We need a tracked suction pool cleaner for home pool owners who are tired of brushing and netting. It hangs on the suction line of the filter pump and crawls over the floor and up the walls by itself. Buyers don't want a cable or a battery in the water, so the water that the pump draws is all the power there is. Plan on 76 L/min, which a small 3/4 hp pump gives, and no more than 0.15 bar lost through the cleaner. It should travel at about 8 m/min, clean a path at least 280 mm wide, and cover the whole pool without anyone steering it.

The hose is ordinary 38 mm pool hose in one-metre lengths with twist-lock ends, and it mustn't wind itself up. With the hose off, keep the machine within 460 mm wide, 220 mm long and 240 mm high, and under 3.5 kg, so that one person can lift it out and it fits our carton. People will haul it out by the hose too, full of water; allow 60 N for that. It lives in chlorinated water and strong sun for whole seasons. It will swallow leaves, twigs and grit, and when something jams, the owner must be able to get at it without tools.

We expect to sell 100,000 a year. It's a mid-priced product: cost matters, but it has to last. We have our own assembly hall and toolroom, and the usual outside suppliers for plastics, rubber, foam, sheet metal, castings, machined parts, springs, electronics and standard hardware.

The designer's answer:

**What 76 L/min has to do**

1. *Speed and pull.* The tracks must move at 8 m/min and lift the machine up a wall. I aim for almost no weight in water, about 0.8 N (an estimate to be tested), so a few newtons of pull are enough if the tracks grip.
2. *Abuse.* A jam stalls the drive with the pump still pulling. Lifting by the hose puts 60 N on the lid.

**One straight way for the water**

3. *The turbine stands over the inlet.* Water rises through a 31 mm bore, the turbine chamber and a swivel on top. At 76 L/min it moves at about 1.7 m/s (1,267 cm³/s over 7.5 cm²). A turbine beside the inlet would save height, but its axis would sit 60 mm off and its far wall 104 mm from the inlet. With the inlet in the middle, that leaves 6 mm of the 110 mm half length for covers and latch. It would also add bends where twigs lodge. Stacked, the machine is 212 mm high.
4. *Folding paddles, not a jet wheel.* A fixed wheel with flat blades giving the same 1.8 W at half efficiency needs a jet of 2.4 m/s, so a 26 mm throat. Stalled, it gives only 1.27 kg/s × 2.4 m/s × 0.04 m = 0.12 N m. I use two acetal paddle pairs with their blades square to each other. One blade faces the flow while its partner returns edge-on through a slot. A ramp in the chamber roof turns them. I estimate 0.065 N m at 270 rpm and 0.27 N m stalled. About half the water leaks past the paddles, which is the price of the open return slot and of 1 mm gaps at the blade tips that let grit through.

**From turbine to tracks**

5. *One rotor drives both sides.* A 10-tooth pinion at each end turns a 30-tooth gear, so the transfer shafts run at 90 rpm. Each gets 0.065 × 3 / 2 = 0.098 N m. I allow 0.03 for a scrubber and about 0.05 at the track pulley after losses.
6. *Speed and pull check.* A pulley turn moves six track pitches of 15.2 mm, or 91 mm; at 90 rpm that is 8.2 m/min. The pull is 2 × 0.05 / 0.0145 = 6.9 N against 0.8 N of weight.
7. *Stall.* If one side jams, it takes 0.27 × 3 = 0.81 N m. That puts 93 N on a mitre tooth at 8.7 mm radius. I fit no slip clutch. All twelve mitres instead have 12 coarse stub teeth, module 1.75 at 25°.
8. *Shafts and bearings.* Shafts are 6 mm hexagon bar in 316 stainless. Hubs slide on with 0.05 mm of play, so the shafts don't strain the acetal. The 26 ball bearings are open, with acetal races and glass balls, because everything runs flooded and without oil.

**Steering without sensors**

9. *Reverse a track, don't just stop it.* With tracks 375 mm apart, one reversed turns the machine at up to 42°/s; one stopped gives half that and needs twice the time.
10. *A rocker between two facing mitres.* The output shaft swings 7.6° each way to meet the forward or the reverse gear. Two face cams throw it, driven through six gear stages: one turn takes 43 s on side A and 48 s on side B.
11. *Unequal swings.* Side A reverses for 30° of its cam, about 3.6 s and 150°. Side B reverses for 40°, about 5.3 s and 220° the other way. Equal swings would cancel; these let the course work round the pool.

**Tracks and underside**

12. *EPDM tracks*, 35 mm wide, run round two free 70 mm wheels and a driven pulley above them. Each is moulded 1% short and holds itself on with about 6 N. A tensioner would add moving parts in grit.
13. *Two scrubbers* turn opposite ways and gather dirt to the mouth. They are soft TPU, 148 mm across and 167 mm apart, so they sweep 315 mm. Their blades clear a flat floor by 4.5 mm or more, so they stir and gather there rather than scrub hard.

**Light in the water, right way up**

14. *Five foam floats* take up most of the weight that is left in water. Two sit high under the lid, above the heavy parts, to turn the machine back on to its tracks.

**Lid and hose**

15. *The lid carries the chamber roof.* It swings on a 4 mm rod and is held by a push latch. Open, it frees the rotor, which lies in open saddles. With 60 N on the hose, the hinge takes 26 N and the latch 34 N, from their distances to the swivel.
16. *The spigot turns on an HDPE washer*, so that the hose can untwist. A clip-on connector takes the twist-lock cuff. There are no cables.

**How the pieces are made at 100,000 a year**

- Covers, chassis, deck, keel, frames, gearbox cases and wheels: injection-moulded ASA, for sun. Cover walls are 3 mm.
- Housings of the turbine, transfer shafts and scrubber shafts: moulded ABS, out of the light.
- Gears, cams, rockers, turbine hub, paddles, pulleys and scrubber discs: moulded acetal, which runs in water without grease. The latch, wheel pins and hose connector are acetal too, for their snaps.
- Cowls: drawn sideways. Their hollow rear faces would lock the tool, so these are separate scoops that snap on.
- Tracks: EPDM pressed round a two-part mandrel. Floats: closed-cell foam, moulded.
- Hose: HDPE, blown in a corrugator. Its cuff and the swivel washer: moulded HDPE.
- Scrubber rotors: moulded TPU. Latch springs: coiled from 316 stainless wire, since 304 would pit in a salt pool.
- Shafts, pins and rod: sawn from stainless bar. Plain spacers: sawn from acetal tube.
- Bought: bearings and 66 stainless screws.

**Assembly and service**

1. Screw the keel to the chassis, snap in the inlet insert and lay on the deck.
2. Lay the loaded transfer shafts in their cradles and screw on the covers.
3. Fit the scrubber housings from below, then discs and rotors.
4. Slide each closed gearbox into mesh, screw it down, and add side frame and tab.
5. Add floats, front and rear panels, turbine housing and cowls.
6. Fit wheels and pins, then stretch on the tracks.
7. Lower in the rotor, snap in the lid's rod, shut the lid and clip on the hose.

In service the rotor lifts out under the lid and the scrubber rotors pull off. Wheel pins are pinched free from below with pliers.

**Verdict on each target**

- Size: met with the hose's connector unclipped too; about 411 wide, 195 long and 212 mm high. With the connector left on it is 246 mm high, over the limit, so it must be unclipped for the carton or made 6 mm shorter.
- Mass under 3.5 kg: met; 3.12 kg with the end of the hose.
- Path of 280 mm: the blades sweep 315 mm, but 4.5 mm or more off the floor, so the width that comes clean is to be tested.
- 8 m/min on 76 L/min: geared for 8.2; turbine speed to be tested.
- 0.15 bar: estimated 0.03 running and 0.12 stalled across the turbine alone; to be tested with the ducts.
- Walls and full coverage: to be tested. On a wall the tracks grip only as hard as the water presses them on. That force has to be worked out first; if it is too small, the 13 mm gap under the chassis must shrink.
- 38 mm hose with twist-lock ends: met at the cleaner's end; the one-metre lengths and their joints aren't in the model yet. The swivel turns freely, but its drag under suction, and so whether the hose winds up, is to be tested.
- Lifting by the hose, 60 N: to be tested at the hinge, latch, collar hooks, connector clips, bayonet and the hose's weld.
- Jams cleared without tools: met for the turbine and the scrubber rotors; missed for the wheels, which need pliers, and the transfer gears and gearboxes, which need a screwdriver. Before release the wheel pins must come free by hand and be tested to hold against the track's pull and the sideways push of a turn, and the gears must open by hand too, unless the buyer lets them stay screwed. Still to be worked out are a catch on the pin that fingers can free, and catches in place of the screws that still hold the mitres in mesh when the turbine stalls. The model has neither yet.
- Chlorine and sun: ASA and EPDM suit them, but chlorine attacks acetal, and sunlight both acetal and HDPE. Light-stabilised grades have to be chosen, and another plastic in place of acetal if chlorine cracks it in trials; seasons of life to be tested.
- 100,000 a year: the processes suit it.
- Cost: not costed; parts, tools and assembly have to be priced, and the buyer asked for a target.

Weak spots still open:

- With no clutch, a stall loads the mitres and plastic bearings fully. Their strength has to be worked out; if it falls short, a clutch must go in.
- The track has no tensioner to take up ageing. If aged samples go slack, it must be moulded shorter.
- It passes the cowl by 2 mm, but by only about 0.9 mm at full side play. Should grit wedge there in trials, the cowl must step in further.

design.py (build123d, millimetres) builds the pieces and their assembly, and ends with product, the parts list, where each made piece names the folder of its shop programs. Its other words: bodies: what moves as one, the first standing still; joins: how the copies of a body hold; joints: a tree, each at 0 in the pose drawn; stops: copies that meet at the end of a range; couples: gears, screws, belts and cables; followers: pushed along until they touch; rolls: how it runs on the floor; springs: their two ends; order: each copy with the way it comes from, and how far; show: about six seconds of the product at work; along: threaded on before the wire is fixed; yearly: how many are made in a year; spec: the ratings, loads, sizes and flows of such a product; turn: leaves its place by turning; drives: what moves each axis. Part 1 of 3:

FILE: design.py
"""Tracked suction pool cleaner. It runs along -x; side A is -y, side B is +y."""

import functools
import math

from build123d import *


WALL, THIN, CHASSIS_WALL = 3, 2.5, 3.4  # of the covers, the small mouldings and the chassis
DRAFT = 0.7  # degrees, on ribs, bosses and bores
SEAM = 0.5  # between covers
SIDES = (-1, 1)  # A, B

# Thread-forming screws 3.5 (ISO 7049)
PILOT, CLEAR, BOSS = 2.7, 3.9, 7.5
# Hexagon bar 6 (EN 10278) and the bore that slides on it, so that no hub stands under strain; round pins 3 and the hinge rod 4
HEX, HEX_BORE, PIN, ROD = 6, 6.05, 3, 4
# The shafts that are tapped M3 at both ends, and the end float that their gears leave the bearings
SHAFT_L, SHAFT_THREAD, SHAFT_HOLE, SHAFT_CHAMFER, M3_CLEAR, END_FLOAT = 63, 8, 11, 0.5, 3.3, 0.2
# Ball bearings of the 6900 and 6902 sizes (ISO 15): bore, outside, width
DRIVE_BEARING, WHEEL_BEARING = (10, 22, 6), (15, 28, 7)
PRESS = 0.03  # on the radius of a journal
JOURNAL_R = DRIVE_BEARING[0] / 2 + PRESS

# Tracks
TRACK_Y, TRACK_W = 187.5, 35
BELT, TREAD, TRACK_PITCHES = 3, 2.5, 31
TRACK_BOWS = (220, 1e6, 360)  # radii of the front, floor and rear runs
TRACK_SHORT = 1.2  # the loop is drawn as moulded, so far into wheels and pulley; fitted, it is stretched 1% and pulls with 6 N
TRACK_TOOTH, TOOTH_ROW = 3, (1.75, 7)
TREAD_WAVE = (-3.5, -3.9, 0, 3.9, 3.5)  # shift of a groove, across the track
GROOVE_W, GROOVE_DRAFT = 2.2, 40
WHEEL_X, WHEEL_R, SPOKES = 54, 35, 6
WHEEL_Y = TRACK_Y - TRACK_W / 2
AXLE_Z = WHEEL_R + BELT + TREAD
WHEEL_SEATS = (1, 24)  # bearings, from the wheel's inner face
PULLEY_X, SHAFT_Z, PULLEY_R, PULLEY_SLOTS = 8.5, 103, 13, 6
FRAME_Y, FRAME_T = 165, 3
FRAME_SCREW = (64, 53.5)
TAB_Y, TAB_SCREW_Z = 169, 49.5
TAB_KEY_Z, PROP_Z = 60.5, 61

# Scrubbers, bowls and inlet
SCRUBBER_Y, BLADES, BLADE_R, BLADE_TOP, DISC_R = 83.5, 8, 74, 26, 55
BOWL_R, RIM_Z, CEILING_Z = 78, 13, 41.8
SCRUBBER_SCREW_R, SCRUBBER_SCREW_ANGLES = 22, (0, 90, 180)
INLET_X, INLET_R, MOUTH_R, MOUTH_Z = -2, 15.5, 25, 28
FUNNEL_TOP, FUNNEL_SPIGOT = 46, (33.2, 4)  # the spigot that seals in the turbine's duct, across and long
KEEL_X, KEEL_Y, KEEL_SCREW_X, BRIDGE_Z = 57, 33, 49, 30
DECK_T, RIB = 3.5, 2.2
DECK_TOP = ((0, 49), (42, 49), (110, 63), (170, 49.5))  # y, z

# Turbine
TURBINE_X, TURBINE_Z, CHAMBER_R = -7, 127, 41
HUB_R, HUB_CONE_Y, HUB_RIM, HUB_GAP = 17, 13, 30.2, 0.8
PADDLE_SHAFT, CRANK, PADDLE_GAP = 4, 3.2, 1
CHEEK_X, SLOT_Y, THROAT = 13, 2.5, 125  # the return slot: its end from the axis, half its width, its angle from the top
TURBINE_SEAT_Y = 32.5
DRIVE_MODULE, PINION_TEETH, GEAR_TEETH, DRIVE_SHIFT = 1.25, 10, 30, 0.4
GEAR_Y, GEAR_W, GEAR_SEAT_Y = 45, 7, 57
MITRE_MODULE, MITRE_TEETH, MITRE_PRESSURE = 1.75, 12, 25  # coarse stub teeth, which bear the stalled turbine
MITRE_FRONT, MITRE_WEB, MITRE_SEAT = 7.5, 10, 14  # from the cone's apex
ROOF_SCREWS = [(TURBINE_X + x, y) for x in (-40, 40) for y in (-28, 28)]
HOUSING_SCREWS = [(x, y) for x in (-42, 33) for y in (-41, 41)]
CRADLE_X, CRADLE_Y, EAR_Y = 20, 64, 92  # the outer pair of screws holds the gearbox too
CRADLE_SCREWS = [(way * CRADLE_X, y) for way in SIDES for y in (CRADLE_Y, EAR_Y)]

# Reversing gearboxes
INPUT_Y, CAM_Y, CAM_Z, CAM_R = 124, 149, 82, 16.5
PIVOT_X, PIVOT_Z = PULLEY_X / 2, 71
TILT = math.degrees(math.atan2(PIVOT_X, SHAFT_Z - PIVOT_Z))
ROCKER_ARM = math.hypot(PIVOT_X, SHAFT_Z - PIVOT_Z)
NOSE_Y, NOSE_ARM, NOSE_L, NOSE_R = 162.5, 15, 19, 1.5  # outboard, where the cams turn the way that a pushed nose swings
CAM_BASE, CAM_DISC, CAM_PLAY = 21, 2.25, 0.05  # from the pivot's plane
CAM_LIFT = CAM_BASE - CAM_PLAY - NOSE_R - (NOSE_L - NOSE_R) * math.cos(math.radians(TILT)) + NOSE_ARM * math.sin(math.radians(TILT))
# A cam reverses its track once a turn. Side B's lobe is the longer, so that the swings to left and right don't cancel and the course works round the pool.
SHIFT_ANGLE, REVERSAL = 20, {-1: 30, 1: 40}  # of the cam: for one change of direction, and from the start of one to the start of the next
NOSE_LEAD, CAM_LEAD = 7.2, 3.5  # of the cam: from the steep flank to the middle of the nose that it pushes, and the start that the other flank has
REVERSAL_START = {-1: 50, 1: 220}
CAM_KEYS = {-1: (30, 90), 1: (30, 150)}  # a reverse cam fits only its own side's spindle, and only in phase
TIMING_MODULE, TIMING_PINION, TIMING_WHEEL, TIMING_SHIFT = 1, 14, 28, 0.3
LAST_STAGE = {-1: (TIMING_PINION, TIMING_WHEEL), 1: (13, 29)}
TIMING_GEARS, STACK_X, STACK_STEP, TIMING_W, STACK_PLAY = 5, -43, 4, 3, 0.05
BOX_FRONT, BOX_SPLIT, BOX_REAR = -53, -27, 35.5
BOX_WALL, BOX_DRAFT, BOX_SCREWS = 2.4, 0.55, ((157, 123.5), (141, 123.5), (102.2, 86))
OUTER_SEAT_Y, ROCKER_BOSS_R, ROCKER_STOP_Y = 159.5, 13.2, 161.5
PIVOT_PIN = (105, TAB_Y + 2)

# Covers: one crowned top, and the walls as rows of z, x at y = 0, 90 and 135, the front corner, y at x = 0 and 100
CROWN_X, CROWN_Z, CROWN_R_ALONG, CROWN_R_ACROSS = -2, 155, 165, 790
HULL = ((54, -94, -86, -74, (-60, 170), 174, 136), (77, -98, -89, -76, (-59, 177), 180, 144.5), (98, -96.5, -88, -76, (-55, 184), 186, 155.5),
        (119, -86, -81, -73, (-49, 189), 190, 172), (143, -69, -64, -59, (-39, 192), 192, 183))
TAIL_ORIGIN, TAIL_NORMAL = (90, 100, 120), (1, 0.16, -0.19)
SCOOP_RIB_X, SCOOP_HOOKS = 58, ((125, 104, -1), (147, 104, 1))  # y, z and the way that the barb looks
POCKET_X, HANDLE_SCREWS = 62, ((-36, 105), (36, 105))
FRONT_POST, REAR_POST = (-40, 90, 117), (46, 138, 117)
CHIN_POSTS = ((-50, 18, 62), (48, 18, 58))
POCKET_POST = (48, 52, 97)
COWL_STAY = (-10, 141, 127.2)  # on the gearbox
HINGE_X, HINGE_Z, TONGUE_Y, TONGUE_X, LID_OPEN = 70, 130, 64, 79.5, 95
KNUCKLE_Y, KNUCKLE_R = (58.4, 63.2), 4.2
LATCH_Y, LATCH_Z, LATCH_WALL_X, LATCH_TRAVEL = 21, 121, -72.5, 3.5
LATCH_SPRING_Y, LATCH_SPRING_Z, LATCH_SPRING_L = 12, 127, 13
CATCH_X, LATCH_FINGER_Y, LATCH_FINGER_Z = -61, (18.8, 20.1), (124.5, 131.5)
FLOAT_BLADE_Y, FLOAT_BLADE_Z = 36, 96
LID_FLOAT_X, LID_FLOAT_Y, LID_FLOAT_Z = 31, (64, 130), 123
BADGE_X, BADGE = -55.5, (11, 17)  # its middle and half axes

# Swivel and hose: 38 mm pool hose with a twist-lock cuff
SWIVEL_X, DOME_Z, COLLAR_R, WINDOW_ANGLE = -4, 173, 33.5, 17
OUTLET_Z, SPIGOT_TOP, SPIGOT_R, SPIGOT_HEAD_Z = 187.7, 212, 19.4, 201
CUFF_Z, CUFF_TOP, PEG_Z, CLIP_ANGLE, CLIP_HOOK_R = 222, 262, 233, 20, 18.2
HOSE_Z, HOSE_R, HOSE_ROOT_R, HOSE_PITCH, HOSE_RIBS = 250, 22.7, 19, 5, 34

X, Y, Z = Vector(1, 0, 0), Vector(0, 1, 0), Vector(0, 0, 1)
CUT, KEEP = Mode.SUBTRACT, Mode.INTERSECT


class Via(tuple):
    """The middle point of an arc in an outline."""

    def __new__(cls, u, v):
        return super().__new__(cls, (u, v))


def tan(degrees):
    return math.tan(math.radians(degrees))


def polar(r, degrees):
    return r * math.cos(math.radians(degrees)), r * math.sin(math.radians(degrees))


def at_x(x):
    """A sketch plane with coordinates y, z."""
    return Plane.YZ.offset(x)


def at_y(y):
    """A sketch plane with coordinates x, z; its normal is -y."""
    return Plane.XZ.offset(-y)


def at_z(z):
    return Plane.XY.offset(z)


def moved(points, change):
    return [Via(*change(*p)) if isinstance(p, Via) else change(*p) for p in points]


def both(half):
    """A whole outline from its half at u >= 0."""
    return [*half, *moved([p for p in half[::-1] if p[0]], lambda u, v: (-u, v))]


def box(u0, u1, v0, v1):
    return [(u0, v0), (u1, v0), (u1, v1), (u0, v1)]


def inset(points, by):
    """The outline moved inward all round."""
    corners = [Vector(*p) for p in points]
    trios = list(zip(corners[-1:] + corners, corners, corners[1:] + corners[:1]))
    way = math.copysign(1, sum(b.cross(c).Z for _, b, c in trios))
    out = []
    for p, (a, b, c) in zip(points, trios):
        n, m = Z.cross(b - a).normalized(), Z.cross(c - b).normalized()
        q = b + (n + m) * (way * by / (1 + n.dot(m)))
        out.append(Via(q.X, q.Y) if isinstance(p, Via) else (q.X, q.Y))
    return out


def sketch(points, plane=Plane.XY):
    """A face from corners and the middle points of arcs."""
    spots, edges = [plane.from_local_coords((*p, 0)) for p in points], []
    for k, p in enumerate(points):
        if not isinstance(p, Via):
            a, b, c = (spots[(k + i) % len(spots)] for i in range(3))
            edges.append(Edge.make_three_point_arc(a, b, c) if isinstance(points[(k + 1) % len(points)], Via) else Edge.make_line(a, b))
    return Face(Wire(edges))


def lofted(*sections, ruled=True):
    """A solid through (outline, plane) sections."""
    return Solid.make_loft([sketch(*s).outer_wire() for s in sections], ruled)


def prism(points, plane, start, end, draft=0.0):
    """An outline drawn from plane(start) to plane(end), narrowing by the draft."""
    if draft:
        return lofted((points, plane(start)), (inset(points, abs(end - start) * tan(draft)), plane(end)))
    return Solid.extrude(sketch(points, plane(start)), plane(end).origin - plane(start).origin)


def cone(d, start, end, draft=DRAFT):
    way = Vector(end) - Vector(start)
    plane = Plane(start, z_dir=way)
    return Solid.make_cone(d / 2, d / 2 - way.length * tan(draft), way.length, plane) if draft else Solid.make_cylinder(d / 2, way.length, plane)


def turned(profile, origin=(0, 0, 0), axis=Z, seam=X):
    """A profile of (radius, height) revolved about an axis."""
    return Solid.revolve(sketch(profile, Plane(origin, seam, seam.cross(axis))), 360, Axis(origin, axis))


def pad(points, plane, start, end, mode=Mode.ADD, draft=DRAFT):
    """Feature: a drafted extrusion."""
    add(prism(points, plane, start, end, draft), mode=mode)


def peg(d, start, end, mode=Mode.ADD, draft=DRAFT):
    """Feature: a boss or cored hole, d across at its start."""
    add(cone(d, start, end, draft), mode=mode)


def spin(profile, mode=Mode.ADD):
    """Feature: a profile of (radius, z) revolved about z."""
    revolve(sketch(profile, Plane.XZ), Axis.Z, mode=mode)


def hexagon(across, turn=0):
    return [polar(across / math.sqrt(3), turn + 60 * k) for k in range(6)]


def seat(r, floor, mouth):
    """Profile points of a bearing's drafted seat, with a lead-in. r is negative for a journal."""
    way = math.copysign(1, mouth - floor)
    return [(abs(r + 0.1), floor), (abs(r + 0.18), mouth - way * 0.5), (abs(r + 0.55), mouth)]


def crush_ribs(r, floor, mouth, origin=(0, 0, 0), axis=Z, across=X):
    """Feature: six straight ribs in a seat, which take up the moulding's scatter and grip the bearing along its width."""
    way, frame = math.copysign(1, mouth - floor), Plane(origin, across, axis).location
    rib = turned([(0, floor - way * 0.3), (0.6, floor - way * 0.3), (0.6, mouth - way * 1.6), (0.2, mouth - way * 0.6), (0, mouth - way * 0.6)])
    add([frame * Pos(*polar(abs(r + 0.56), 60 * k + 30)) * rib for k in range(6)])


def flipped(solid):
    """The same on side A."""
    return solid.mirror(Plane.XZ)


def deck_z(y):
    return next(z0 + (z1 - z0) * (abs(y) - y0) / (y1 - y0) for (y0, z0), (y1, z1) in zip(DECK_TOP, DECK_TOP[1:]) if abs(y) <= y1)


# ---------------------------------------------------------------- covers
# Each skin takes t, the depth under the outer face: a cover is skin(0) less skin(WALL).

LID_EDGE = [(-22, 148), (54, 146), Via(62, 106), (65, TONGUE_Y), (TONGUE_X, TONGUE_Y - 0.5)]
LID = [*LID_EDGE, *moved(LID_EDGE[::-1], lambda x, y: (x, -y)), Via(-49, -106), (-65, -55), Via(-71, 0), (-65, 55), Via(-49, 106)]
HINGE_GAP = [(50, TONGUE_Y), (68.4, TONGUE_Y), Via(64.4, 106), (55.5, 146.3), (50, 146.3)]
COWL_SEAM = [(111, 150), (102, 120), Via(93, 90), (71, 64.5)]
COWL = [*COWL_SEAM, Via(114, 72), (165, 77.5), (215, 80), (215, 150)]
PANEL = both([*COWL_SEAM, (50, 56)])
ARCH = [(-59, 92.5), (-20.5, 117), Via(5, 127), (31, 115.5), (59.3, 95), (59.3, 55), (-59, 55)]
LOUVRES = ([(66, 106), (71.5, 105.5), (71.5, 112.5), (68, 113.5)], [(63.5, 97), (70.5, 96.5), (71, 103), (65, 103.5)],
           [(62.5, 88), (69, 87.5), (70, 94), (63.5, 94.5)], [(62.3, 80.5), (67.5, 80.5), (68.3, 85), (62.3, 85.3)])
# By the lower louvres the cowl steps in behind the fitted track, clear of its bow and side play, and a pad inside keeps the wall
TRACK_RELIEF, RELIEF_PAD, RELIEF_Y = [(57, 95), (66, 87.5), (66, 82), (57, 82)], box(58, 64, 84, 95.5), WHEEL_Y - 2
SCOOP = [(83, 71), Via(117, 76), (156.5, 81), (171, 112), Via(138, 115.5), (104.5, 117.5), Via(97.5, 92)]
SCOOP_FLOOR = [(104, 86), Via(123, 87.5), (143, 90), (153, 105), Via(134, 107), (114, 108), Via(110.5, 97)]
SCOOP_SLOPE = ((0, -0.3, 55), (0.3, 4.2, 42), (0.65, 7.7, 22), (1, 9, 4))  # share of the way to the floor, depth, angle
FACE = both([(92, 136), (91, 117), (73, 75), Via(0, 63)])
MOUTH = both([Via(0, 118.5), (82.5, 111.5), (69, 81), Via(0, 69.5)])
SKIRT = [(-75, 36), Via(-88, 95), (-70, 158), (70, 158), Via(88, 95), (75, 36)]
KEEL_TAIL = [(KEEL_X - 3, -15), (KEEL_X, -15), Via(58, -10.5), (61, -7), Via(64.5, 0), (61, 7), Via(58, 10.5), (KEEL_X, 15), (KEEL_X - 3, 15)]


@functools.cache
def crown(t):
    """All that lies under the crowned top."""
    r, z = CROWN_R_ALONG - t, CROWN_Z - CROWN_R_ALONG
    u, v = polar(r, 40)
    section = sketch([(CROWN_X - u, z + v), Via(CROWN_X, z + r), (CROWN_X + u, z + v), (CROWN_X + u, -60), (CROWN_X - u, -60)], Plane.XZ)
    axis = Axis((0, 0, CROWN_Z - CROWN_R_ACROSS), X)
    return Solid.revolve(section.rotate(axis, -22), 44, axis)


@functools.cache
def hull(t):
    """All that lies within the front and end walls."""
    rings = []
    for z, x0, x90, x135, (xc, yc), y0, y100 in HULL:
        half = [(x90, 90), (x135, 135), (xc, yc), (0, y0), (100, y100)]
        p = [Vector(x, y, z) for x, y in inset([(x0, 0), *half, *((x, -y) for x, y in half[::-1])], t)]
        rings.append(Wire([Edge.make_spline([*p[-3:], *p[:4]]), Edge.make_three_point_arc(*p[3:6]), Edge.make_line(*p[5:7]), Edge.make_three_point_arc(*p[6:9])]))
    return Solid.make_loft(rings)


def tail(depth):
    """A sketch plane parallel to the cowl's rear face."""
    return Plane(TAIL_ORIGIN, z_dir=TAIL_NORMAL).offset(-depth)


def slanted_x(y, z, plane):
    n, o = plane.z_dir, plane.origin
    return o.X - (n.Y * (y - o.Y) + n.Z * (z - o.Z)) / n.X


def slanted(points, plane):
    """An outline of (y, z), carried along x on to a leaning plane."""
    return moved(points, lambda y, z: tuple(plane.to_local_coords((slanted_x(y, z, plane), y, z)))[:2]), plane


def lid_opening(gap):
    """The room that the lid takes, with a wider gap behind its wings for their swing."""
    wing = prism(inset(HINGE_GAP, SEAM - gap), at_z, 124, 160)
    return [prism(inset(LID, -gap), at_z, 124, 160), wing, flipped(wing), prism(box(TONGUE_X - 2, TONGUE_X + 1.1, -TONGUE_Y, TONGUE_Y), at_z, 124, 160)]


def fork(post, way):
    """The slot in a lug."""
    side, r = Z.cross(way), CLEAR / 2
    spots = [Vector(post) + way * a + side * b for a, b in ((7, r + 0.15), (0, r), (-r, 0), (0, -r), (7, -r - 0.15))]
    return prism([Via(p.X, p.Y) if k == 2 else (p.X, p.Y) for k, p in enumerate(spots)], at_z, Vector(post).Z - 1, Vector(post).Z + WALL + 1)


def within(skin, *features):
    """Ribs and bosses, trimmed in the middle of a cover's wall."""
    return [s for f in features for s in (f & skin).solids()]


def tongue(post, way, root, forked=True):
    """A tongue with a web on top, which runs along way to a post and lies on it; it has a fork or a hole for the screw."""
    frame, section = Plane(post, x_dir=Z.cross(way), z_dir=way), box(-5, 5, 0, THIN)
    blade = lofted(*((inset(section, (along + 2) * tan(0.55)), frame.offset(along)) for along in (4 if forked else 5.5, -root - 4.8)))
    web = lofted((box(-0.8, 0.8, 1, THIN + 0.4), frame.offset(-5.5)), (box(-0.8 - root / 100, 0.8 + root / 100, 1, THIN + root / 4), frame.offset(-root - 4.5)))
    return blade + web - (fork(post, way) if forked else cone(CLEAR, Vector(post) - Z, Vector(post) + Z * 4, 0))


def pair(post):
    return [Vector(post[0], side * post[1], post[2]) for side in SIDES]


@functools.cache
def cowl_skin(t):
    return (hull(t) & crown(t)).solid()


def cowl_openings():
    """The arch over the track, the relief behind it and the louvres."""
    return [prism(inset(ARCH, -0.7), at_y, 200, 150, 0.8), prism([(-58, 93.2), (-58, 55), (-90, 55), (-90, 72)], at_y, 200, 164, 1),
            prism(TRACK_RELIEF, at_y, 175, RELIEF_Y, 1), *(prism(inset(louvre, -0.4), at_y, 190, 155, 1) for louvre in LOUVRES)]


def cowl_ribs():
    front = Vector(FRONT_POST) + Z * THIN
    return within(cowl_skin(WALL / 2), tongue(front, -Y, 100), tongue(REAR_POST, -Y, 55), tongue(COWL_STAY, -Y, 50), prism(RELIEF_PAD, at_y, 175, RELIEF_Y - THIN, DRAFT),
                  prism(box(SCOOP_RIB_X - 1.6, SCOOP_RIB_X + 1.6, 98.5, 140), at_y, 190, 120, 0.55) - lid_opening(1.5)[:2])


def scoop_window(y, z, way):
    """The hole in the cowl's rib for a hook of the scoop."""
    return box(y + way * 0.05, y - way * 2.4, z - 3.1, z + 3.1)


@functools.cache
def make_cowl_b():
    with BuildPart() as cowl:
        add(cowl_skin(0))
        pad(COWL, at_x, -110, 110, KEEP, 0)
        add(cowl_skin(WALL), mode=CUT)
        add(lid_opening(SEAM)[:2], mode=CUT)
        add(cowl_ribs())
        add(cowl_openings(), mode=CUT)
        split(bisect_by=tail(WALL), keep=Keep.BOTTOM)
        for hook in SCOOP_HOOKS:
            pad(scoop_window(*hook), at_x, SCOOP_RIB_X + 3, SCOOP_RIB_X - 3, CUT, 0)
    return cowl.part


def make_cowl_a():
    with BuildPart() as cowl:
        add(make_cowl_b())
        mirror(about=Plane.XZ, mode=Mode.REPLACE)
    return cowl.part


def scoop_dish(t):
    """The hollow in the cowl's rear face, which curves into its floor."""
    sections = []
    for share, depth, angle in SCOOP_SLOPE:
        outline = [(Via if isinstance(p, Via) else lambda *p: p)(*(a + (b - a) * share for a, b in zip(p, q))) for p, q in zip(SCOOP, SCOOP_FLOOR)]
        down, out = polar(t, angle)
        sections.append(slanted(inset(outline, -out), tail(depth + down)))
    return lofted(*sections, ruled=False)


def scoop_ledge(y):
    """Where a hook of the scoop catches on the cowl's rib, with its draft."""
    return SCOOP_RIB_X - 1.65 + (190 - y) * tan(0.55)


def scoop_hook(y, z, way):
    x, root = scoop_ledge(y), slanted_x(y, z, tail(9 + WALL / 2))
    outline = [(root, 0), (x, 0), (x, 0.65), (x - 0.6, 0.65), (x - 3, -0.4), (x - 3, -1.45), (root, -1.75)]
    return prism(moved(outline, lambda u, v: (u, y + way * v)), at_z, z - 3.2, z + 3.2, 0.55) & prism(box(y - 4, y + 4, z - 3.1, z + 3.1), at_x, root, x - 3, 0.55)


@functools.cache
def make_scoop_b():
    # The cowl's rear face is a moulding of its own, since the dish would lock the cowl's core
    with BuildPart() as scoop:
        add(cowl_skin(0))
        pad(COWL, at_x, 50, 110, KEEP, 0)
        split(bisect_by=tail(0), keep=Keep.BOTTOM)
        split(bisect_by=tail(WALL), keep=Keep.TOP)
        add(scoop_dish(WALL))
        add([scoop_hook(*hook) for hook in SCOOP_HOOKS])
        add(scoop_dish(0), mode=CUT)
    return scoop.part


def make_scoop_a():
    with BuildPart() as scoop:
        add(make_scoop_b())
        mirror(about=Plane.XZ, mode=Mode.REPLACE)
    return scoop.part


def chassis_room(gap):
    """What the chassis and deck take."""
    side = prism(inset([*SKIRT, (0, 34.5)], -1.5 - gap), at_z, 0, 65) & prism(both([(0, 61 + gap), (100, 58.5 + gap), (100, 0)]), at_y, 0, 170)
    bowls = [cone(2 * (BOWL_R + CHASSIS_WALL + 0.3 + gap), (0, s * SCRUBBER_Y, 0), (0, s * SCRUBBER_Y, 50), 0) for s in SIDES]
    return [side, flipped(side), *bowls, prism(box(-KEEL_X - gap, KEEL_X + gap, -60, 60), at_z, 0, 80), prism(inset(KEEL_TAIL, -gap), at_z, 0, 25)]


CHIN_CENTRE, CHIN_R = (-34, 0, 71), 62
FLUTES = [9 * (k - 2.5) for k in range(6)]


def front_chin(t):
    return (cone(2 * (CHIN_R - t), Vector(CHIN_CENTRE) - Y * 60, Vector(CHIN_CENTRE) + Y * 60, 0)
            & lofted((inset(both([(46, 74), (30, 50), (28, 0)]), t), at_x(-100)), (inset(both([(48, 75), (33, 50), (31, -1)]), t), at_x(-50 + t))))


def chin_flutes():
    return [turned([(CHIN_R - 1, y - 0.9), (CHIN_R + 1, y - 2.7), (CHIN_R + 1, y + 2.7), (CHIN_R - 1, y + 0.9)], CHIN_CENTRE, Y) for y in FLUTES]


def brow(t):
    """The band under the lid's front edge."""
    axis = Axis((311, 0, 0), Z)
    return Solid.revolve(sketch(inset([(-89, 122.5), (-86, 156), (-40, 156), (-40, 116.5)], t), Plane.XZ).rotate(axis, -19), 38, axis)


def latch_pocket(t):
    """The guide of the latch: rails below, open above."""
    rails = both([(LATCH_Y + 0.3, 150), (LATCH_Y + 0.3, LATCH_Z + 3.3), (LATCH_Y + 2.3, LATCH_Z + 3.3), (LATCH_Y + 2.3, LATCH_Z - 0.2)])
    return prism(inset(box(-LATCH_Y - 1.5, LATCH_Y + 1.5, LATCH_Z, 150), -t - 0.3) if t else inset(rails, -0.25), at_x, -95, LATCH_WALL_X + t, 0.6)


@functools.cache
def front_body(t):
    with BuildPart() as body:
        add(hull(t))
        add(brow(t))
        add(crown(t), mode=KEEP)
    return body.part


def front_opening(gap):
    """The lid's opening spares the wall behind the latch."""
    return lid_opening(gap)[0] - prism(box(-80, -60, -27, 27), at_z, 120, 135.5)


def front_room(t):
    return (front_body(t) & prism([(-110, 55.9), (-10, 54.2), (-10, 160), (-110, 160)], at_y, -120, 120)) + front_chin(t) - latch_pocket(t)


def float_blades(squeeze):
    """The two blades on which the front float is pushed, or the slots in it."""
    return [prism(inset(box(y - 1.2, y + 1.2, FLOAT_BLADE_Z - 4, FLOAT_BLADE_Z + 4), squeeze), at_x, -100, -55, 0.55) for y in (-FLOAT_BLADE_Y, FLOAT_BLADE_Y)]


@functools.cache
def make_front_panel():
    with BuildPart() as panel:
        add(front_body(0))
        pad(PANEL, at_x, -20, -110, KEEP, 0.6)
        add(prism(both([(62, 110), (45, 88), (20, 78)]), at_x, -105, -80, 4) - hull(1), mode=CUT)
        add(front_chin(0) - chin_flutes())
        add(front_room(WALL), mode=CUT)
        add([front_opening(SEAM), *chassis_room(SEAM), latch_pocket(0)], mode=CUT)
        add(within(hull(WALL / 2 + 0.3), *(tongue(p, X, 45) for post in (FRONT_POST, CHIN_POSTS[0]) for p in pair(post))))
        add(within(hull(WALL / 2 + 0.3), *float_blades(0)))
        pad(box(-2.4, 2.4, LATCH_Z - 0.1, 150), at_x, LATCH_WALL_X - 1, LATCH_WALL_X + 4, CUT, 0)
        for side in SIDES:
            pad(box(side * (LATCH_FINGER_Y[0] - 1), side * (LATCH_FINGER_Y[1] + 0.15), LATCH_FINGER_Z[0] - 0.2, LATCH_FINGER_Z[1] + 0.15), at_x, LATCH_WALL_X - 0.1, LATCH_WALL_X + 4, CUT, 0)
            peg(3.8, (LATCH_WALL_X, side * LATCH_SPRING_Y, LATCH_SPRING_Z), (LATCH_WALL_X - 3, side * LATCH_SPRING_Y, LATCH_SPRING_Z), draft=3)
    return panel.part


LATCH_FACE = [(-89.5, 127), Via(-84.5, 135), (-76, 141.5)]
LATCH_SEAT_X = LATCH_WALL_X - LATCH_SPRING_L
HOOK_Z = TURBINE_Z + 3.8


def make_latch():
    with BuildPart() as latch:
        pad(box(-LATCH_Y, LATCH_Y, LATCH_Z, 150), at_x, -76, -92)
        pad([(-75, 110), (-88, 110), *LATCH_FACE, (-75, 141.5)], at_y, -30, 30, KEEP, 0)
        pad(box(-LATCH_Y - 2, LATCH_Y + 2, LATCH_Z + 0.05, LATCH_Z + 3), at_x, -76, -86)
        for side in SIDES:
            y0, y1 = sorted((side * 2, side * (LATCH_Y - 2.2)))
            add(lofted((box(y0, y1, LATCH_Z + 2.2, 138.3), at_x(-76)), (box(y0 + 0.15, y1 - 0.15, LATCH_Z + 2.4, 130.6), at_x(LATCH_SEAT_X))), mode=CUT)
            peg(3.8, (LATCH_SEAT_X, side * LATCH_SPRING_Y, LATCH_SPRING_Z), (LATCH_SEAT_X + 4, side * LATCH_SPRING_Y, LATCH_SPRING_Z), draft=3)
        arm = [(-77, LATCH_Z + 0.1), (CATCH_X + 4, LATCH_Z + 0.4), (CATCH_X + 4, 135), (CATCH_X + 0.5, 135.2), (CATCH_X - 2.5, HOOK_Z + 0.8), (CATCH_X - 2.5, HOOK_Z),
               (CATCH_X + 0.2, HOOK_Z), (CATCH_X + 0.2, TURBINE_Z - 0.6), (-77, TURBINE_Z - 0.3)]
        add(prism(arm, at_y, -3, 3) & prism(box(-1.95, 1.95, 110, 150), at_x, -77, -50, 0.55))
        (y0, y1), barb = LATCH_FINGER_Y, LATCH_WALL_X + WALL
        catch = prism([(-76.5, y0), (barb + 3.5, y0 + 0.1), (barb + 3.5, y1 - 0.3), (barb + 0.6, y1 + 0.85), (barb, y1 + 0.85), (barb, y1), (-76.5, y1)], at_z, 120, 135)
        catch &= prism(box(15, 25, *LATCH_FINGER_Z), at_x, -76.5, -60, 0.55)
        add([catch, flipped(catch)])  # they snap through the wall, guide the latch and end its way out
    return latch.part


def make_latch_spring():
    with BuildPart() as spring:
        spin(box(2.05, 2.5, 0, LATCH_SPRING_L))
    return spring.part


def face_plane(t):
    return Plane((88, 0, 70), Y, (1, 0, -0.14)).offset(-t)


def grip_pocket(t):
    """The hollow behind the handle."""
    middle = both([Via(0, 117), (81, 110.5), (66, 84), Via(0, 73)])
    floor = both([Via(0, 114), (64, 110), (54, 93), Via(0, 86)])
    return lofted(slanted(inset(MOUTH, -t), face_plane(t * 0.4 - 0.3)), (inset(middle, -t), at_x(78 - t * 0.3)), (inset(floor, -t * 0.7), at_x(POCKET_X - t)))


def chin_pocket(t):
    return lofted((inset(both([(43, 64), (22, 37)]), -t), at_x(88.3 - t * 0.5)), (inset(both([(38, 63), (20, 41)]), -t * 0.6), at_x(82 - t)))


@functools.cache
def rear_skin(t):
    flank = both([(111, 150), (106, 115), (83, 68), Via(0, 56)])
    with BuildPart() as skin:
        add(lofted(slanted(inset(FACE, t * 0.6), face_plane(t)), (inset(flank, t), at_x(79 - t * 0.5)), (inset(both([(131, 153), (126, 113), (100, 62), Via(0, 53)]), t), at_x(55 - t))))
        add(crown(t), mode=KEEP)
        add(lofted((inset(both([(55, 72), (25, 32)]), t * 0.8), at_x(87.7 - t)), (inset(both([(62, 73), (31, RIM_Z - 1)]), t * 1.1), at_x(KEEL_X - 2 - t))))
    return skin.part


def rear_room(t):
    return rear_skin(t) - grip_pocket(t) - chin_pocket(t)


ROD_END = TONGUE_Y + 5.2
STOP_X, STOP_FLOOR = HINGE_X - KNUCKLE_R, 119.4


def rod_seat():
    """The hinge rod snaps into it from the front."""
    half = [(2.4, -4.5), (1.82, -2.2), (1.82, -0.9), Via(0, ROD / 2 + 0.03)]
    return prism(moved(both(half), lambda z, x: (HINGE_X + x, HINGE_Z + z)), at_y, -ROD_END - 0.2, ROD_END + 0.2)


def hinge_cheeks():
    """The forks for the hinge rod; a slit lets the lower jaw give. The lid's pull and its stop load the closed sides."""
    cheek = prism(box(TONGUE_Y + 0.5, ROD_END + 2.3, 112, 140), at_x, 95, HINGE_X - 4, 0.6) & prism([(60, 126), (99, 125.6), (99, 150), (69, 150), (69, 133.3), (60, 133.2)], at_y, 60, 75)
    cheek -= prism([(HINGE_X + x, HINGE_Z + z) for x, z in ((-5, -1.65), (8.5, -1.5), (8.5, -0.5), (-5, -0.35))], at_y, 60, 75)
    return [cheek, flipped(cheek)]


def lid_stops():
    """The open lid's heels bear on the front wall of these notches."""
    notched = [(59.3, 110), (99, 110), (99, 150), (TONGUE_X + 1.2, 150), (TONGUE_X + 0.85, STOP_FLOOR), (STOP_X + 0.02, STOP_FLOOR), (STOP_X - 0.03, 124), (59.3, 123.9)]
    stop = prism(notched, at_y, 55, 66) & prism(box(KNUCKLE_Y[0] - 0.2, KNUCKLE_Y[1], 105, 155), at_x, 95, 55, 0.55)
    return [stop, flipped(stop)]


def lip_relief(gap):
    """Over the deck the panel's lower lip stops short of a feather edge"""
    return [prism(inset(box(side * 40, side * 76, 56, 68), -gap), at_x, 50, 68, 0.6) for side in SIDES]


@functools.cache
def make_rear_panel():
    with BuildPart() as panel:
        add(rear_skin(0))
        pad(inset(both([*COWL_SEAM, (60, 0)]), 0.2), at_x, 40, 110, KEEP, 0.6)
        add(rear_room(WALL), mode=CUT)
        split(bisect_by=Plane((KEEL_X, 0, RIM_Z + 2.5), z_dir=(-0.01, 0, 1)))
        add([*lid_opening(SEAM), *chassis_room(SEAM), *lip_relief(0)], mode=CUT)
        add(within(rear_skin(WALL / 2), *hinge_cheeks(), *lid_stops()))
        add([tongue(p, -X, root, forked=False) for post, root in ((POCKET_POST, 8), (CHIN_POSTS[1], 33.5)) for p in pair(post)])
        add([grip_pocket(0), chin_pocket(0), rod_seat()], mode=CUT)
        for y, z in HANDLE_SCREWS:
            peg(CLEAR, (POCKET_X + 1, y, z), (POCKET_X - 4, y, z), CUT, 0)
    return panel.part


def handle_skin(t):
    bar = both([Via(0, 114.3), (62, 113.1), (80, 110), (67.8, 87.5), Via(0, 95)])
    with BuildPart() as skin:
        pad(inset(bar, t), at_x, 79 - bool(t), 96, draft=2)
        add(turned([(500 - t, 80), Via(503 - t, 104), (501.5 - t, 120), (470, 120), (470, 80)], (-411, 0, 0), seam=-X), mode=KEEP)
    return skin.part


def make_handle():
    with BuildPart() as handle:
        add(handle_skin(0))
        fillet(handle.faces().sort_by(Axis.X)[-1].edges(), 2)
        add(handle_skin(WALL), mode=CUT)
        for y, z in HANDLE_SCREWS:
            peg(BOSS, (89.4, y, z), (POCKET_X, y, z))
            pad(box(y - 1.3, y + 1.3, z - 9.5, z + 7), at_x, 89, POCKET_X, draft=0.55)
            peg(PILOT + 0.1, (POCKET_X, y, z), (88, y, z), CUT, 0.5)
    return handle.part


@functools.cache
def lid_skin(t):
    with BuildPart() as skin:
        add(turned([(0, DOME_Z - t), (COLLAR_R - t * 0.3, DOME_Z - t), Via(52 - t * 0.7, 159.5 - t * 0.7), (76 - t * 1.3, 132), (0, 132)], (SWIVEL_X, 0, 0), seam=Y))
        for side in SIDES:
            add(turned([(0, 125), (311 - t * 1.1, 125), (294 - t * 1.1, 180), (0, 180)], (SWIVEL_X, -side * 260, 0), seam=Y * -side), mode=KEEP)
        add(crown(t))
    return skin.part


WINDOWS = [WINDOW_ANGLE + 90 * k for k in range(4)]
SWIVEL = Pos(SWIVEL_X, 0, 0)
COLLAR_RING = DOME_Z + 3
ROOF_TOP = TURBINE_Z + 3.5


def across_finger(profile):
    """A profile of (radius, z) over the width of a hook."""
    return turned(profile, seam=-X) & prism(box(20, 35, -6.85, 6.85), at_z, DOME_Z - 4, 190, 1)


def finger():
    """One of the four blue hooks that show in the collar's windows. It hangs from the top of a post, and both bend as the collar is pushed on."""
    z, top = COLLAR_RING, 187.5
    post = [(24.6, top), (24.3, DOME_Z - 1), (26.4, DOME_Z - 1), (26.6, top - 2.2)]
    return across_finger([*post, (28.4, top - 2.2), (29.2, z - 2), (30.5, z - 2), (30.6, z + 0.15), (31.5, z + 0.15), (31.5, z + 1), (30.4, z + 6), (30, top - 0.8), (29.2, top)])


def badge(t):
    """The oval bezel on the front of the dome, or with t the hollow in it. Both walls have draft."""
    low, high = (Wire([Edge.make_ellipse(BADGE[0] - by, BADGE[1] - by, Plane((BADGE_X, 0, z)))]) for z, by in ((140, t * 1.2 - 0.3), (175, 0.7 + t * 0.3)))
    return Solid.make_loft([low, high])


def lid_blades(squeeze):
    """The two blades on which a float is pushed under the lid's wing, or the slots in it."""
    middle = sum(LID_FLOAT_Y) / 2
    return [prism(inset(box(CROWN_X + x - 1, CROWN_X + x + 1, middle - 8, middle + 8), squeeze), at_z, 152, 134 - squeeze * 5, 0.55) for x in (-15, 15)]


OTHER_WING = Pos(CROWN_X, 0, 0) * Rot(0, 0, 180) * Pos(-CROWN_X, 0, 0)


def make_lid_float():
    """Its lift, high above the weight, turns the machine back on to its tracks"""
    with BuildPart() as block:
        pad(box(CROWN_X - LID_FLOAT_X, CROWN_X + LID_FLOAT_X, *LID_FLOAT_Y), at_z, 155, LID_FLOAT_Z, draft=1.5)
        fillet(block.edges().filter_by(lambda e: e.center().Z < 150), 3)
        add(crown(WALL), mode=KEEP)
        add(lid_blades(0.1), mode=CUT)
    return block.part


def knuckle():
    """A closed eye for the hinge rod, with a rib ahead of it and a heel that meets the lid's stop."""
    (y0, y1), middle = KNUCKLE_Y, sum(KNUCKLE_Y) / 2
    heel = Plane((HINGE_X, 0, HINGE_Z), z_dir=Vector(-X).rotate(Axis.Y, -LID_OPEN)).offset(KNUCKLE_R)
    eye = prism(box(HINGE_X - KNUCKLE_R - 0.2, TONGUE_X - 0.7, y0, y1), at_z, 140, 120, 0.6).split(heel, Keep.BOTTOM)
    rib = prism(box(25, HINGE_X - 3, middle - 1.45, middle + 1.45), at_z, 152, 120, 0.55) & prism([(26, 146), (HINGE_X, HINGE_Z - 5), (HINGE_X, 155), (26, 155)], at_y, y0, y1)
    return eye + rib - cone(ROD + 0.15, (HINGE_X, y0 - 1, HINGE_Z), (HINGE_X, y1 + 1, HINGE_Z), 0)


@functools.cache
def make_lid():
    with BuildPart() as lid:
        add(lid_skin(0))
        add((lid_skin(-0.9) & badge(0)) - (badge(2) - lid_skin(-0.3)))
        pad(LID, at_z, 126, 180, KEEP, 0.6)
        add(lid_skin(WALL), mode=CUT)
        peg(37.3, (SWIVEL_X, 0, DOME_Z - 4), (SWIVEL_X, 0, DOME_Z + 1), CUT, 0)
        slot = across_finger(box(26.4, 31.6, DOME_Z - 4, DOME_Z + 1))  # it frees the hook, and the core forms the barb through it
        pilot = across_finger([(28.8, DOME_Z - 1), (30.8, DOME_Z - 1), (30.7, DOME_Z + 1.6), (30.2, DOME_Z + 2.4), (28.9, DOME_Z + 2.4)])  # it centres the collar
        add([SWIVEL * Rot(0, 0, a) * slot for a in WINDOWS], mode=CUT)
        add([SWIVEL * Rot(0, 0, a + turn) * feature for a in WINDOWS for turn, feature in ((0, finger()), (45, pilot))])
        add(within(lid_skin(WALL / 2), *lid_blades(0), *(OTHER_WING * blade for blade in lid_blades(0))))
        add(within(lid_skin(WALL / 2), knuckle(), flipped(knuckle()), *(cone(BOSS + 0.4, (x, y, 170), (x, y, ROOF_TOP)) for x, y in ROOF_SCREWS)))
        add(within(lid_skin(WALL - 0.3), *(cone(PILOT + 0.15, (x, y, ROOF_TOP), (x, y, 165), 0.55) for x, y in ROOF_SCREWS)), mode=CUT)
    return lid.part


# ---------------------------------------------------------------- chassis


def bowl(t):
    """The room round a scrubber, grown by t."""
    profile = [(0, 0), (BOWL_R + 0.3 + t, 0), (BOWL_R - 0.3 + t, 28), Via(73.5 + t * 0.7, CEILING_Z - 4 + t * 0.7), (63.5, CEILING_Z + t), (0, CEILING_Z + t)]
    return turned(profile, (0, SCRUBBER_Y, 0), seam=-Y)


def skirt(t):
    floor = turned([(0, RIM_Z + t), (85 - t * 0.4, RIM_Z + t), (112 - t * 0.4, 35 + t), (112, 70), (0, 70)], (0, SCRUBBER_Y, 0), seam=-Y)
    return prism(inset(SKIRT, t), at_z, 66, 5, 1.2) & floor


def under_deck(depth):
    """All that lies under the deck's top face, lowered by depth."""
    return prism(both([*((y, z - depth) for y, z in DECK_TOP[1:]), (DECK_TOP[-1][0], -10)]), at_x, -100, 100)


def scrubber_screws(side):
    return [(x, side * (SCRUBBER_Y + y)) for x, y in (polar(SCRUBBER_SCREW_R, a) for a in SCRUBBER_SCREW_ANGLES)]


def skirt_gaps(t):
    """The skirt's end walls stop short of the bowl, which they would overhang"""
    return (cone(169 + 2 * t, (0, SCRUBBER_Y, RIM_Z + CHASSIS_WALL + 0.1 - t), (0, SCRUBBER_Y, 70), -1) - prism(box(-99, 99, SCRUBBER_Y - 40, SCRUBBER_Y + 40), at_z, 0, 80)).solids()


def arrow(face):
    """The sunk arrow on a scrubber's disc and in its bowl."""
    return prism(moved(both([(0, 4.6), (4.4, -0.2), (1.9, -0.2), (1.9, -4.2)]), lambda u, v: (v, u)), face.offset, -0.5, 0.4, 15)


BOWL_RIBS = (-25, 0, 22, 42, 138, 158, 180, 205)


@functools.cache
def make_chassis():
    with BuildPart() as chassis:
        add(skirt(0))
        add(skirt(CHASSIS_WALL), mode=CUT)
        add(skirt_gaps(0), mode=CUT)
        add(bowl(CHASSIS_WALL))
        split(bisect_by=at_z(RIM_Z))
        pad(box(-KEEL_X, KEEL_X, 0, 38), at_z, BRIDGE_Z, BRIDGE_Z + WALL, draft=0)
        add(within(skirt(CHASSIS_WALL / 2), *(Pos(0, SCRUBBER_Y, 0) * Rot(0, 0, a) * prism(box(30, 110, -RIB / 2, RIB / 2), at_z, RIM_Z + 1, 62, 0.55) for a in BOWL_RIBS)))
        add(bowl(0), mode=CUT)
        add(under_deck(DECK_T), mode=KEEP)
        pad(box(-80, 80, -KEEL_Y - 0.6, KEEL_Y + 0.6), at_z, 5, BRIDGE_Z, CUT)
        peg(28.8, (0, SCRUBBER_Y, CEILING_Z - 1), (0, SCRUBBER_Y, CEILING_Z + 4), CUT)
        for x, y in scrubber_screws(1):
            peg(CLEAR, (x, y, CEILING_Z - 1), (x, y, CEILING_Z + 4), CUT, 0)
        add(arrow(Plane((0, SCRUBBER_Y + DISC_R + 5, CEILING_Z), -Y, Z)), mode=CUT)
        mirror(about=Plane.XZ)
        peg(2 * MOUTH_R + 7, (INLET_X, 0, 50), (INLET_X, 0, 20), CUT)
        for side in SIDES:
            peg(CLEAR, (side * KEEL_SCREW_X, 0, BRIDGE_Z - 1), (side * KEEL_SCREW_X, 0, BRIDGE_Z + 4), CUT, 0)
    return chassis.part


def blade_rooms(t):
    """What the keel leaves free for the blades; its walls stand t outside."""
    return [cone(2 * (BLADE_R + 2.3 + t), (0, side * SCRUBBER_Y, BRIDGE_Z + 1 if t else 5), (0, side * SCRUBBER_Y, 5 if t else BRIDGE_Z + 1), -DRAFT if t else DRAFT) for side in SIDES]


def belly(t):
    """All that lies above the keel's underside, raised by t."""
    return turned([(MOUTH_R + 0.1, MOUTH_Z - 1 + t * 1.6), (38 + t * 0.4, RIM_Z + t), (80, RIM_Z + t), (80, 40), (MOUTH_R + 0.1, 40)], (INLET_X, 0, 0))


def funnel(t):
    """The bore of the inlet, grown by t."""
    return turned([(0, MOUTH_Z), (MOUTH_R + t, MOUTH_Z), (MOUTH_R + t - 0.05, MOUTH_Z + 0.5 + t * 0.6), (INLET_R + t, 38 + t * 0.5), (INLET_R + t - 0.15, FUNNEL_TOP), (0, FUNNEL_TOP)], (INLET_X, 0, 0))


INSERT_HOOK_X, INSERT_HOOK_Y, INSERT_HOOK_Z = -44, 12, RIM_Z + 8


@functools.cache
def make_keel():
    with BuildPart() as keel:
        add(belly(0))
        pad(box(-KEEL_X, KEEL_X, -KEEL_Y, KEEL_Y), at_z, RIM_Z, BRIDGE_Z, KEEP)
        add(blade_rooms(0), mode=CUT)
        add(belly(WALL) - blade_rooms(2.2), mode=CUT)
        add(funnel(WALL))
        spigot = (INLET_X, 0, FUNNEL_TOP), (INLET_X, 0, FUNNEL_TOP + FUNNEL_SPIGOT[1])
        peg(FUNNEL_SPIGOT[0], *spigot)
        add([funnel(0), cone(2 * INLET_R - 0.3, *spigot)], mode=CUT)
        add(prism(KEEL_TAIL, at_z, 0, 25) & prism([(KEEL_X - 2, RIM_Z + 1), (KEEL_X - 0.4, RIM_Z + 0.1), (65, 18.2), (65, 21), (KEEL_X - 2, RIM_Z + WALL - 0.5)], at_y, -25, 25))
        for side in SIDES:
            peg(BOSS, (side * KEEL_SCREW_X, 0, RIM_Z + 1), (side * KEEL_SCREW_X, 0, BRIDGE_Z))
            peg(PILOT + 0.1, (side * KEEL_SCREW_X, 0, BRIDGE_Z), (side * KEEL_SCREW_X, 0, RIM_Z + 2), CUT, 0.5)
            hole = box(INSERT_HOOK_X - 2.6, INSERT_HOOK_X + 2.6, side * (INSERT_HOOK_Y - 2.4), side * (INSERT_HOOK_Y + 0.05))
            pad(inset(hole, -1.7), at_z, RIM_Z + 1, INSERT_HOOK_Z)
            pad(hole, at_z, INSERT_HOOK_Z, RIM_Z - 1, CUT, -0.55)
    return keel.part


def make_inlet_insert():
    with BuildPart() as insert:
        pad([(-56, -31), Via(-35, -16), (-8, -6.5), Via(-9, 0), (-8, 6.5), Via(-35, 16), (-56, 31), (-56, 26), Via(-53, 0), (-56, -26)], at_z, RIM_Z, RIM_Z - WALL, draft=8)
        for y in FLUTES:
            end = -48.5 - y**2 / 200
            pad([(-58, y - 2), (end - 2, y - 2), Via(end, y), (end - 2, y + 2), (-58, y + 2)], at_z, RIM_Z - WALL - 0.1, RIM_Z - WALL + 0.9, CUT, 30)
        x, y, z = INSERT_HOOK_X, INSERT_HOOK_Y, INSERT_HOOK_Z
        hook = prism([(y - 1.6, RIM_Z), (y, RIM_Z), (y, z - 0.05), (y + 0.65, z + 0.55), (y + 0.65, z + 1), (y - 0.5, z + 3.2), (y - 1.45, z + 3.2)], at_x, x - 3, x + 3)
        hook &= prism(box(x - 2.5, x + 2.5, 5, 20), at_z, RIM_Z, z + 4, 0.55)
        add([hook, flipped(hook)])  # they snap through the keel's holes, and let go when the insert is prised down
    return insert.part


def deck_posts():
    """The top of each screw post."""
    covers = [p for post in (FRONT_POST, REAR_POST, POCKET_POST, *CHIN_POSTS) for p in pair(post)]
    return [*covers, *(Vector(x, y, TURBINE_Z - WALL) for x, y in HOUSING_SCREWS), *(p for x, y in CRADLE_SCREWS for p in pair((x, y, SHAFT_Z - THIN)))]


FRAME_SEAT_Y = 159.5

DECK_RIBS = [((-42, 41), (33, 41), 78), ((-41, 41), (-41, 90), 96), ((-CRADLE_X, CRADLE_Y), (CRADLE_X, CRADLE_Y), 84), *(((x, CRADLE_Y), (x, EAR_Y), 92) for x in (-CRADLE_X, CRADLE_X)),
             ((-40, 91), (-CRADLE_X, 91), 92), ((33, 41), (33, 52), 90), ((33, 52), (48, 52), 90),
             ((-42, 0), (-42, 41), 94), ((33, 0), (33, 41), 92), ((-62, 60), (-62, 140), 76), ((-62, 90), (-40, 90), 76),
             ((0, PIVOT_PIN[0] - 1.6), (PULLEY_X, PIVOT_PIN[0] - 1.6), PIVOT_Z + 2.5)]  # ends, top; the last keeps the pivot pin in
SCREEN = [(66.4, 74), (68.4, 74), (68.4, 118.4), (56, 150), (54.1, 149.3), (66.4, 118)]


def gearbox_guides():
    """The gearbox slides in between these, which keep it from yawing under the track's pull."""
    return [prism(moved([(0.3, 114), (2.5, 114), (2.5, 126), (1.6, 126), (0.3, 122)], lambda u, y: (x + math.copysign(u, x), y)), at_z, 72, 50, -0.55) for x in (BOX_FRONT, BOX_REAR)]


@functools.cache
def make_deck():
    side = prism(inset(SKIRT, -1.5), at_z, 44, 70, DRAFT)
    with BuildPart() as deck:
        add([side, flipped(side)])
        pad(box(-KEEL_X, KEEL_X, -40, 40), at_z, 44, 70)
        add(under_deck(0), mode=KEEP)
        for top in deck_posts():
            peg(8, top, (top.X, top.Y, 44), draft=-1.3)
        for (x0, y0), (x1, y1), top in DECK_RIBS:
            rib = prism(box(x0 - RIB / 2, x1 + RIB / 2, y0 - RIB / 2, y1 + RIB / 2), at_z, top, 44, -0.55)
            add([rib, flipped(rib)])
        for wall in (prism(SCREEN, at_z, 77, 44, -0.55), *gearbox_guides()):
            add([wall, flipped(wall)])
        for s in SIDES:
            for x in (-FRAME_SCREW[0], FRAME_SCREW[0]):
                z = FRAME_SCREW[1]
                pad([(x - 3.9, 48), (x + 3.9, 48), (x + 3.7, z), Via(x, z + 3.7), (x - 3.7, z)], at_y, s * FRAME_SEAT_Y, s * 140, draft=0)
                add(prism([(s * FRAME_SEAT_Y, z), (s * FRAME_SEAT_Y, PROP_Z), (s * 156, PROP_Z), (s * 141, z + 2.5), (s * 141, z)], at_x, x - 2, x + 2) & prism(box(x - 1.4, x + 1.4, -170, 170), at_z, z, 62, 1))
        add(under_deck(DECK_T), mode=CUT)
        holes = [cone(37.4, (INLET_X, 0, 52), (INLET_X, 0, 40))]
        for s in SIDES:
            holes.append(cone(29.2, (0, s * SCRUBBER_Y, 66), (0, s * SCRUBBER_Y, 45)))
            holes += [cone(PILOT + 0.15, (x, s * FRAME_SEAT_Y, FRAME_SCREW[1]), (x, s * 142.5, FRAME_SCREW[1])) for x in (-FRAME_SCREW[0], FRAME_SCREW[0])]
            for x, y in scrubber_screws(s):
                peg(BOSS, (x, y, deck_z(y) - 1.5), (x, y, CEILING_Z + CHASSIS_WALL))
                holes.append(cone(PILOT + 0.1, (x, y, CEILING_Z + CHASSIS_WALL), (x, y, deck_z(y) - 2.5), 0.5))
        for top in deck_posts():
            holes.append(cone(PILOT + 0.15, top, top - Z * 17, 0.6))
            if top.Z > 70:
                holes.append(cone(4.4, top - Z * 14, (top.X, top.Y, 44), -1.3))
        add(holes, mode=CUT)
    return deck.part


FLOAT = [(27, 60), (49, 60), (65.5, 92), (65.5, 117.5), (53.7, 147.5), (36.7, 147.5), (41.5, 104), (27, 104)]


def make_float_b():
    with BuildPart() as block:
        pad(FLOAT, at_z, 55, 97, draft=1.5)
        fillet(block.edges().filter_by(lambda e: e.center().Z > 56), 3)
        add(under_deck(0), mode=CUT)
        peg(10.75, (*REAR_POST[:2], 50), (*REAR_POST[:2], 100), CUT, 1.3)
    return block.part


def make_float_a():
    with BuildPart() as block:
        add(make_float_b())
        mirror(about=Plane.XZ, mode=Mode.REPLACE)
    return block.part


def make_front_float():
    """With the other floats it leaves the machine about 0.8 N in water, which the tracks can lift up a wall"""
    with BuildPart() as block:
        pad(box(-64, 64, 78, 114), at_x, -57, -86, draft=3)
        fillet(block.edges().filter_by(lambda e: e.center().X < -58), 6)
        add(float_blades(0.04), mode=CUT)
    return block.part


# ---------------------------------------------------------------- tracks


def frame_face(x):
    """The inner face of a side frame, whose ends bend inward."""
    return FRAME_Y - max(abs(x) - 45, 0) / 8


FRAME_BACK = WHEEL_Y - 7
STUB_END = WHEEL_Y + 21


@functools.cache
def make_side_frame_b():
    with BuildPart() as frame:
        pad(both([(45, FRAME_Y), (85, frame_face(85)), (85, frame_face(85) + FRAME_T), (45, FRAME_Y + FRAME_T)]), at_z, 20, 70, draft=0)
        pad(both([(45, 67.5), (85, 57), (83, 44), (72, 27), (24, 24), Via(0, 27)]), at_y, 159, 170, KEEP, 1)
        face = FRAME_Y + FRAME_T
        pad([(-44, 49.5), (-13, 49.5), (-9, 66), (17, 66), (21, 49.5), (44, 49.5), (44, 29), (-44, 29)], at_y, face, TAB_Y, draft=20)
        peg(BOSS, (PIVOT_X, FRAME_Y, TAB_SCREW_Z), (PIVOT_X, 160.5, TAB_SCREW_Z))
        peg(PILOT + 0.1, (PIVOT_X, TAB_Y, TAB_SCREW_Z), (PIVOT_X, 160, TAB_SCREW_Z), CUT)
        peg(4.15, (PIVOT_X, TAB_Y, TAB_KEY_Z), (PIVOT_X, FRAME_Y + 1, TAB_KEY_Z), CUT, 0)
        r, shoulder = WHEEL_BEARING[0] / 2, WHEEL_Y + WHEEL_SEATS[0]
        for way in SIDES:
            hub = (way * WHEEL_X, 0, AXLE_Z)
            add(turned([(0, FRAME_BACK), (r, FRAME_BACK), (r + 1.5, FRAME_Y + 0.3), (r + 1.4, shoulder), *seat(-r, shoulder, shoulder + 7.5), (r - 0.9, STUB_END), (0, STUB_END)], hub, Y))
            add(turned([(0, FRAME_BACK - 1), (4.85, FRAME_BACK - 1), (5.15, STUB_END - 0.6), (5.5, STUB_END), (0, STUB_END)], hub, Y), mode=CUT)
            crush_ribs(-r, shoulder, shoulder + 7.5, hub, Y)
            x, z = way * FRAME_SCREW[0], FRAME_SCREW[1]
            peg(8.5, (x, frame_face(x) + 1.5, z), (x, FRAME_SEAT_Y, z))
            pad(box(x - 1.4, x + 1.4, z, PROP_Z), at_y, frame_face(x) + 1.5, FRAME_SEAT_Y)  # it props the frame against the wheel's load
            peg(7.4, (x, 170, z), (x, frame_face(x) + 2, z), CUT)
            peg(CLEAR, (x, 170, z), (x, 158, z), CUT, 0)
    return frame.part


def make_side_frame_a():
    with BuildPart() as frame:
        add(make_side_frame_b())
        mirror(about=Plane.XZ, mode=Mode.REPLACE)
    return frame.part


WHEEL_WINDOW = [polar(17, 2), polar(26.5, 4.5), Via(*polar(29.6, 8)), polar(31.3, 14), Via(*polar(31.3, 35)), polar(31.3, 54.5), polar(17, 43), Via(*polar(17, 22))]
SPOKE_BACK = 23


def spoke_hollow(k, t=0):
    """It keeps the wall of a spoke even, grown by t"""
    return Rot(0, 0, 360 / SPOKES * k) * prism(inset([polar(17.6, -10.5), polar(28.6, -3.4), polar(28.6, 2.2), polar(17.6, -4.5)], -t), at_z, SPOKE_BACK, TRACK_W - 3.2 + t, 1)


def make_wheel():
    r, w, bore = WHEEL_R, TRACK_W, WHEEL_BEARING[1] / 2
    g0, g1 = w / 2 - TOOTH_ROW[1] - 1, w / 2 + TOOTH_ROW[1] + 1
    inner, outer = WHEEL_SEATS[0] + WHEEL_BEARING[2], WHEEL_SEATS[1]
    relief = [(r, g1 + 2), (r - 2.3, g1 + 2.3), (r - 2.3, w - 2.6), (r, w - 2.3)]  # under the track, it keeps the wall even
    with BuildPart() as wheel:
        spin(box(16, 32, SPOKE_BACK, w - 0.7))
        for k in range(SPOKES):
            add(Rot(0, 0, 360 / SPOKES * k) * prism(WHEEL_WINDOW, at_z, w, SPOKE_BACK - 0.5, DRAFT), mode=CUT)
        spin(box(31, 40, 0, g1), CUT)
        spin([(31.4, 0), (r - 0.8, 0), (r, 0.8), (r, g0 - 0.3), (31.5, g0 + 0.3), (31.5, g1 - 0.3), (r, g1 + 0.3), *relief, (r, w - 0.8), (r - 0.8, w), (31.6, w), (30.4, w - 2),
              (29, g1), (28.9, SPOKE_BACK), (29.3, g0 - 1.5), (31.2, g0 - 2.8)])
        spin([(16.4, 0.5), (16.8, SPOKE_BACK), (17.6, SPOKE_BACK), (17.2, w - 0.6), (16.6, w), (14.7, w), *seat(bore, outer, outer + 7.6)[::-1], (12.9, outer), (12.8, SPOKE_BACK), (13, inner), *seat(bore, inner, 0.5)])
        add([spoke_hollow(k) for k in range(SPOKES)], mode=CUT)
        crush_ribs(bore, inner, 0.5)
        crush_ribs(bore, outer, outer + 7.6)
    return wheel.part


def make_wheel_pin():
    r, low, back = WHEEL_BEARING[0] / 2 + PRESS, WHEEL_SEATS[1], FRAME_BACK - WHEEL_Y - 0.3
    tip, top = back - 2.8, low + WHEEL_BEARING[2]
    with BuildPart() as pin:
        spin([(0, tip), (4.3, tip), (4.7, back), (4.95, low), (r - 0.5, low), (r, low + 0.5), (r, low + 1.8), (5, low + 2), (5, low + 4), (r, low + 4.2),
              (r, top), (9, top), (9, top + 0.6), (14.3, top + 0.7), (14.2, top + 3.6), Via(7, top + 4.45), (0, top + 4.7)])
        # The barbed legs lie fore and aft behind the side frame, where pliers from below pinch them to free the wheel
        add(turned([(0, tip), (4.4, tip), (5.4, back - 0.5), (5.4, back), (0, back)]) & prism(box(-7, 7, -3.2, 3.2), at_z, tip, back))
        peg(6.4, (0, 0, tip), (0, 0, top + 0.5), CUT)
        pad(box(-1.1, 1.1, -7, 7), at_z, tip, back + 15, CUT)
        grip = [(-8.3, 4), Via(0, -9), (8.3, 4), Via(6.6, 6.2), (4.5, 6.2), Via(0, 5), (-4.5, 6.2), Via(-6.6, 6.2)]
        add(prism(grip, at_z, top + 6, top + 1) & Pos(0, -1, top + 42.6) * Solid.make_sphere(40), mode=CUT)
    return pin.part
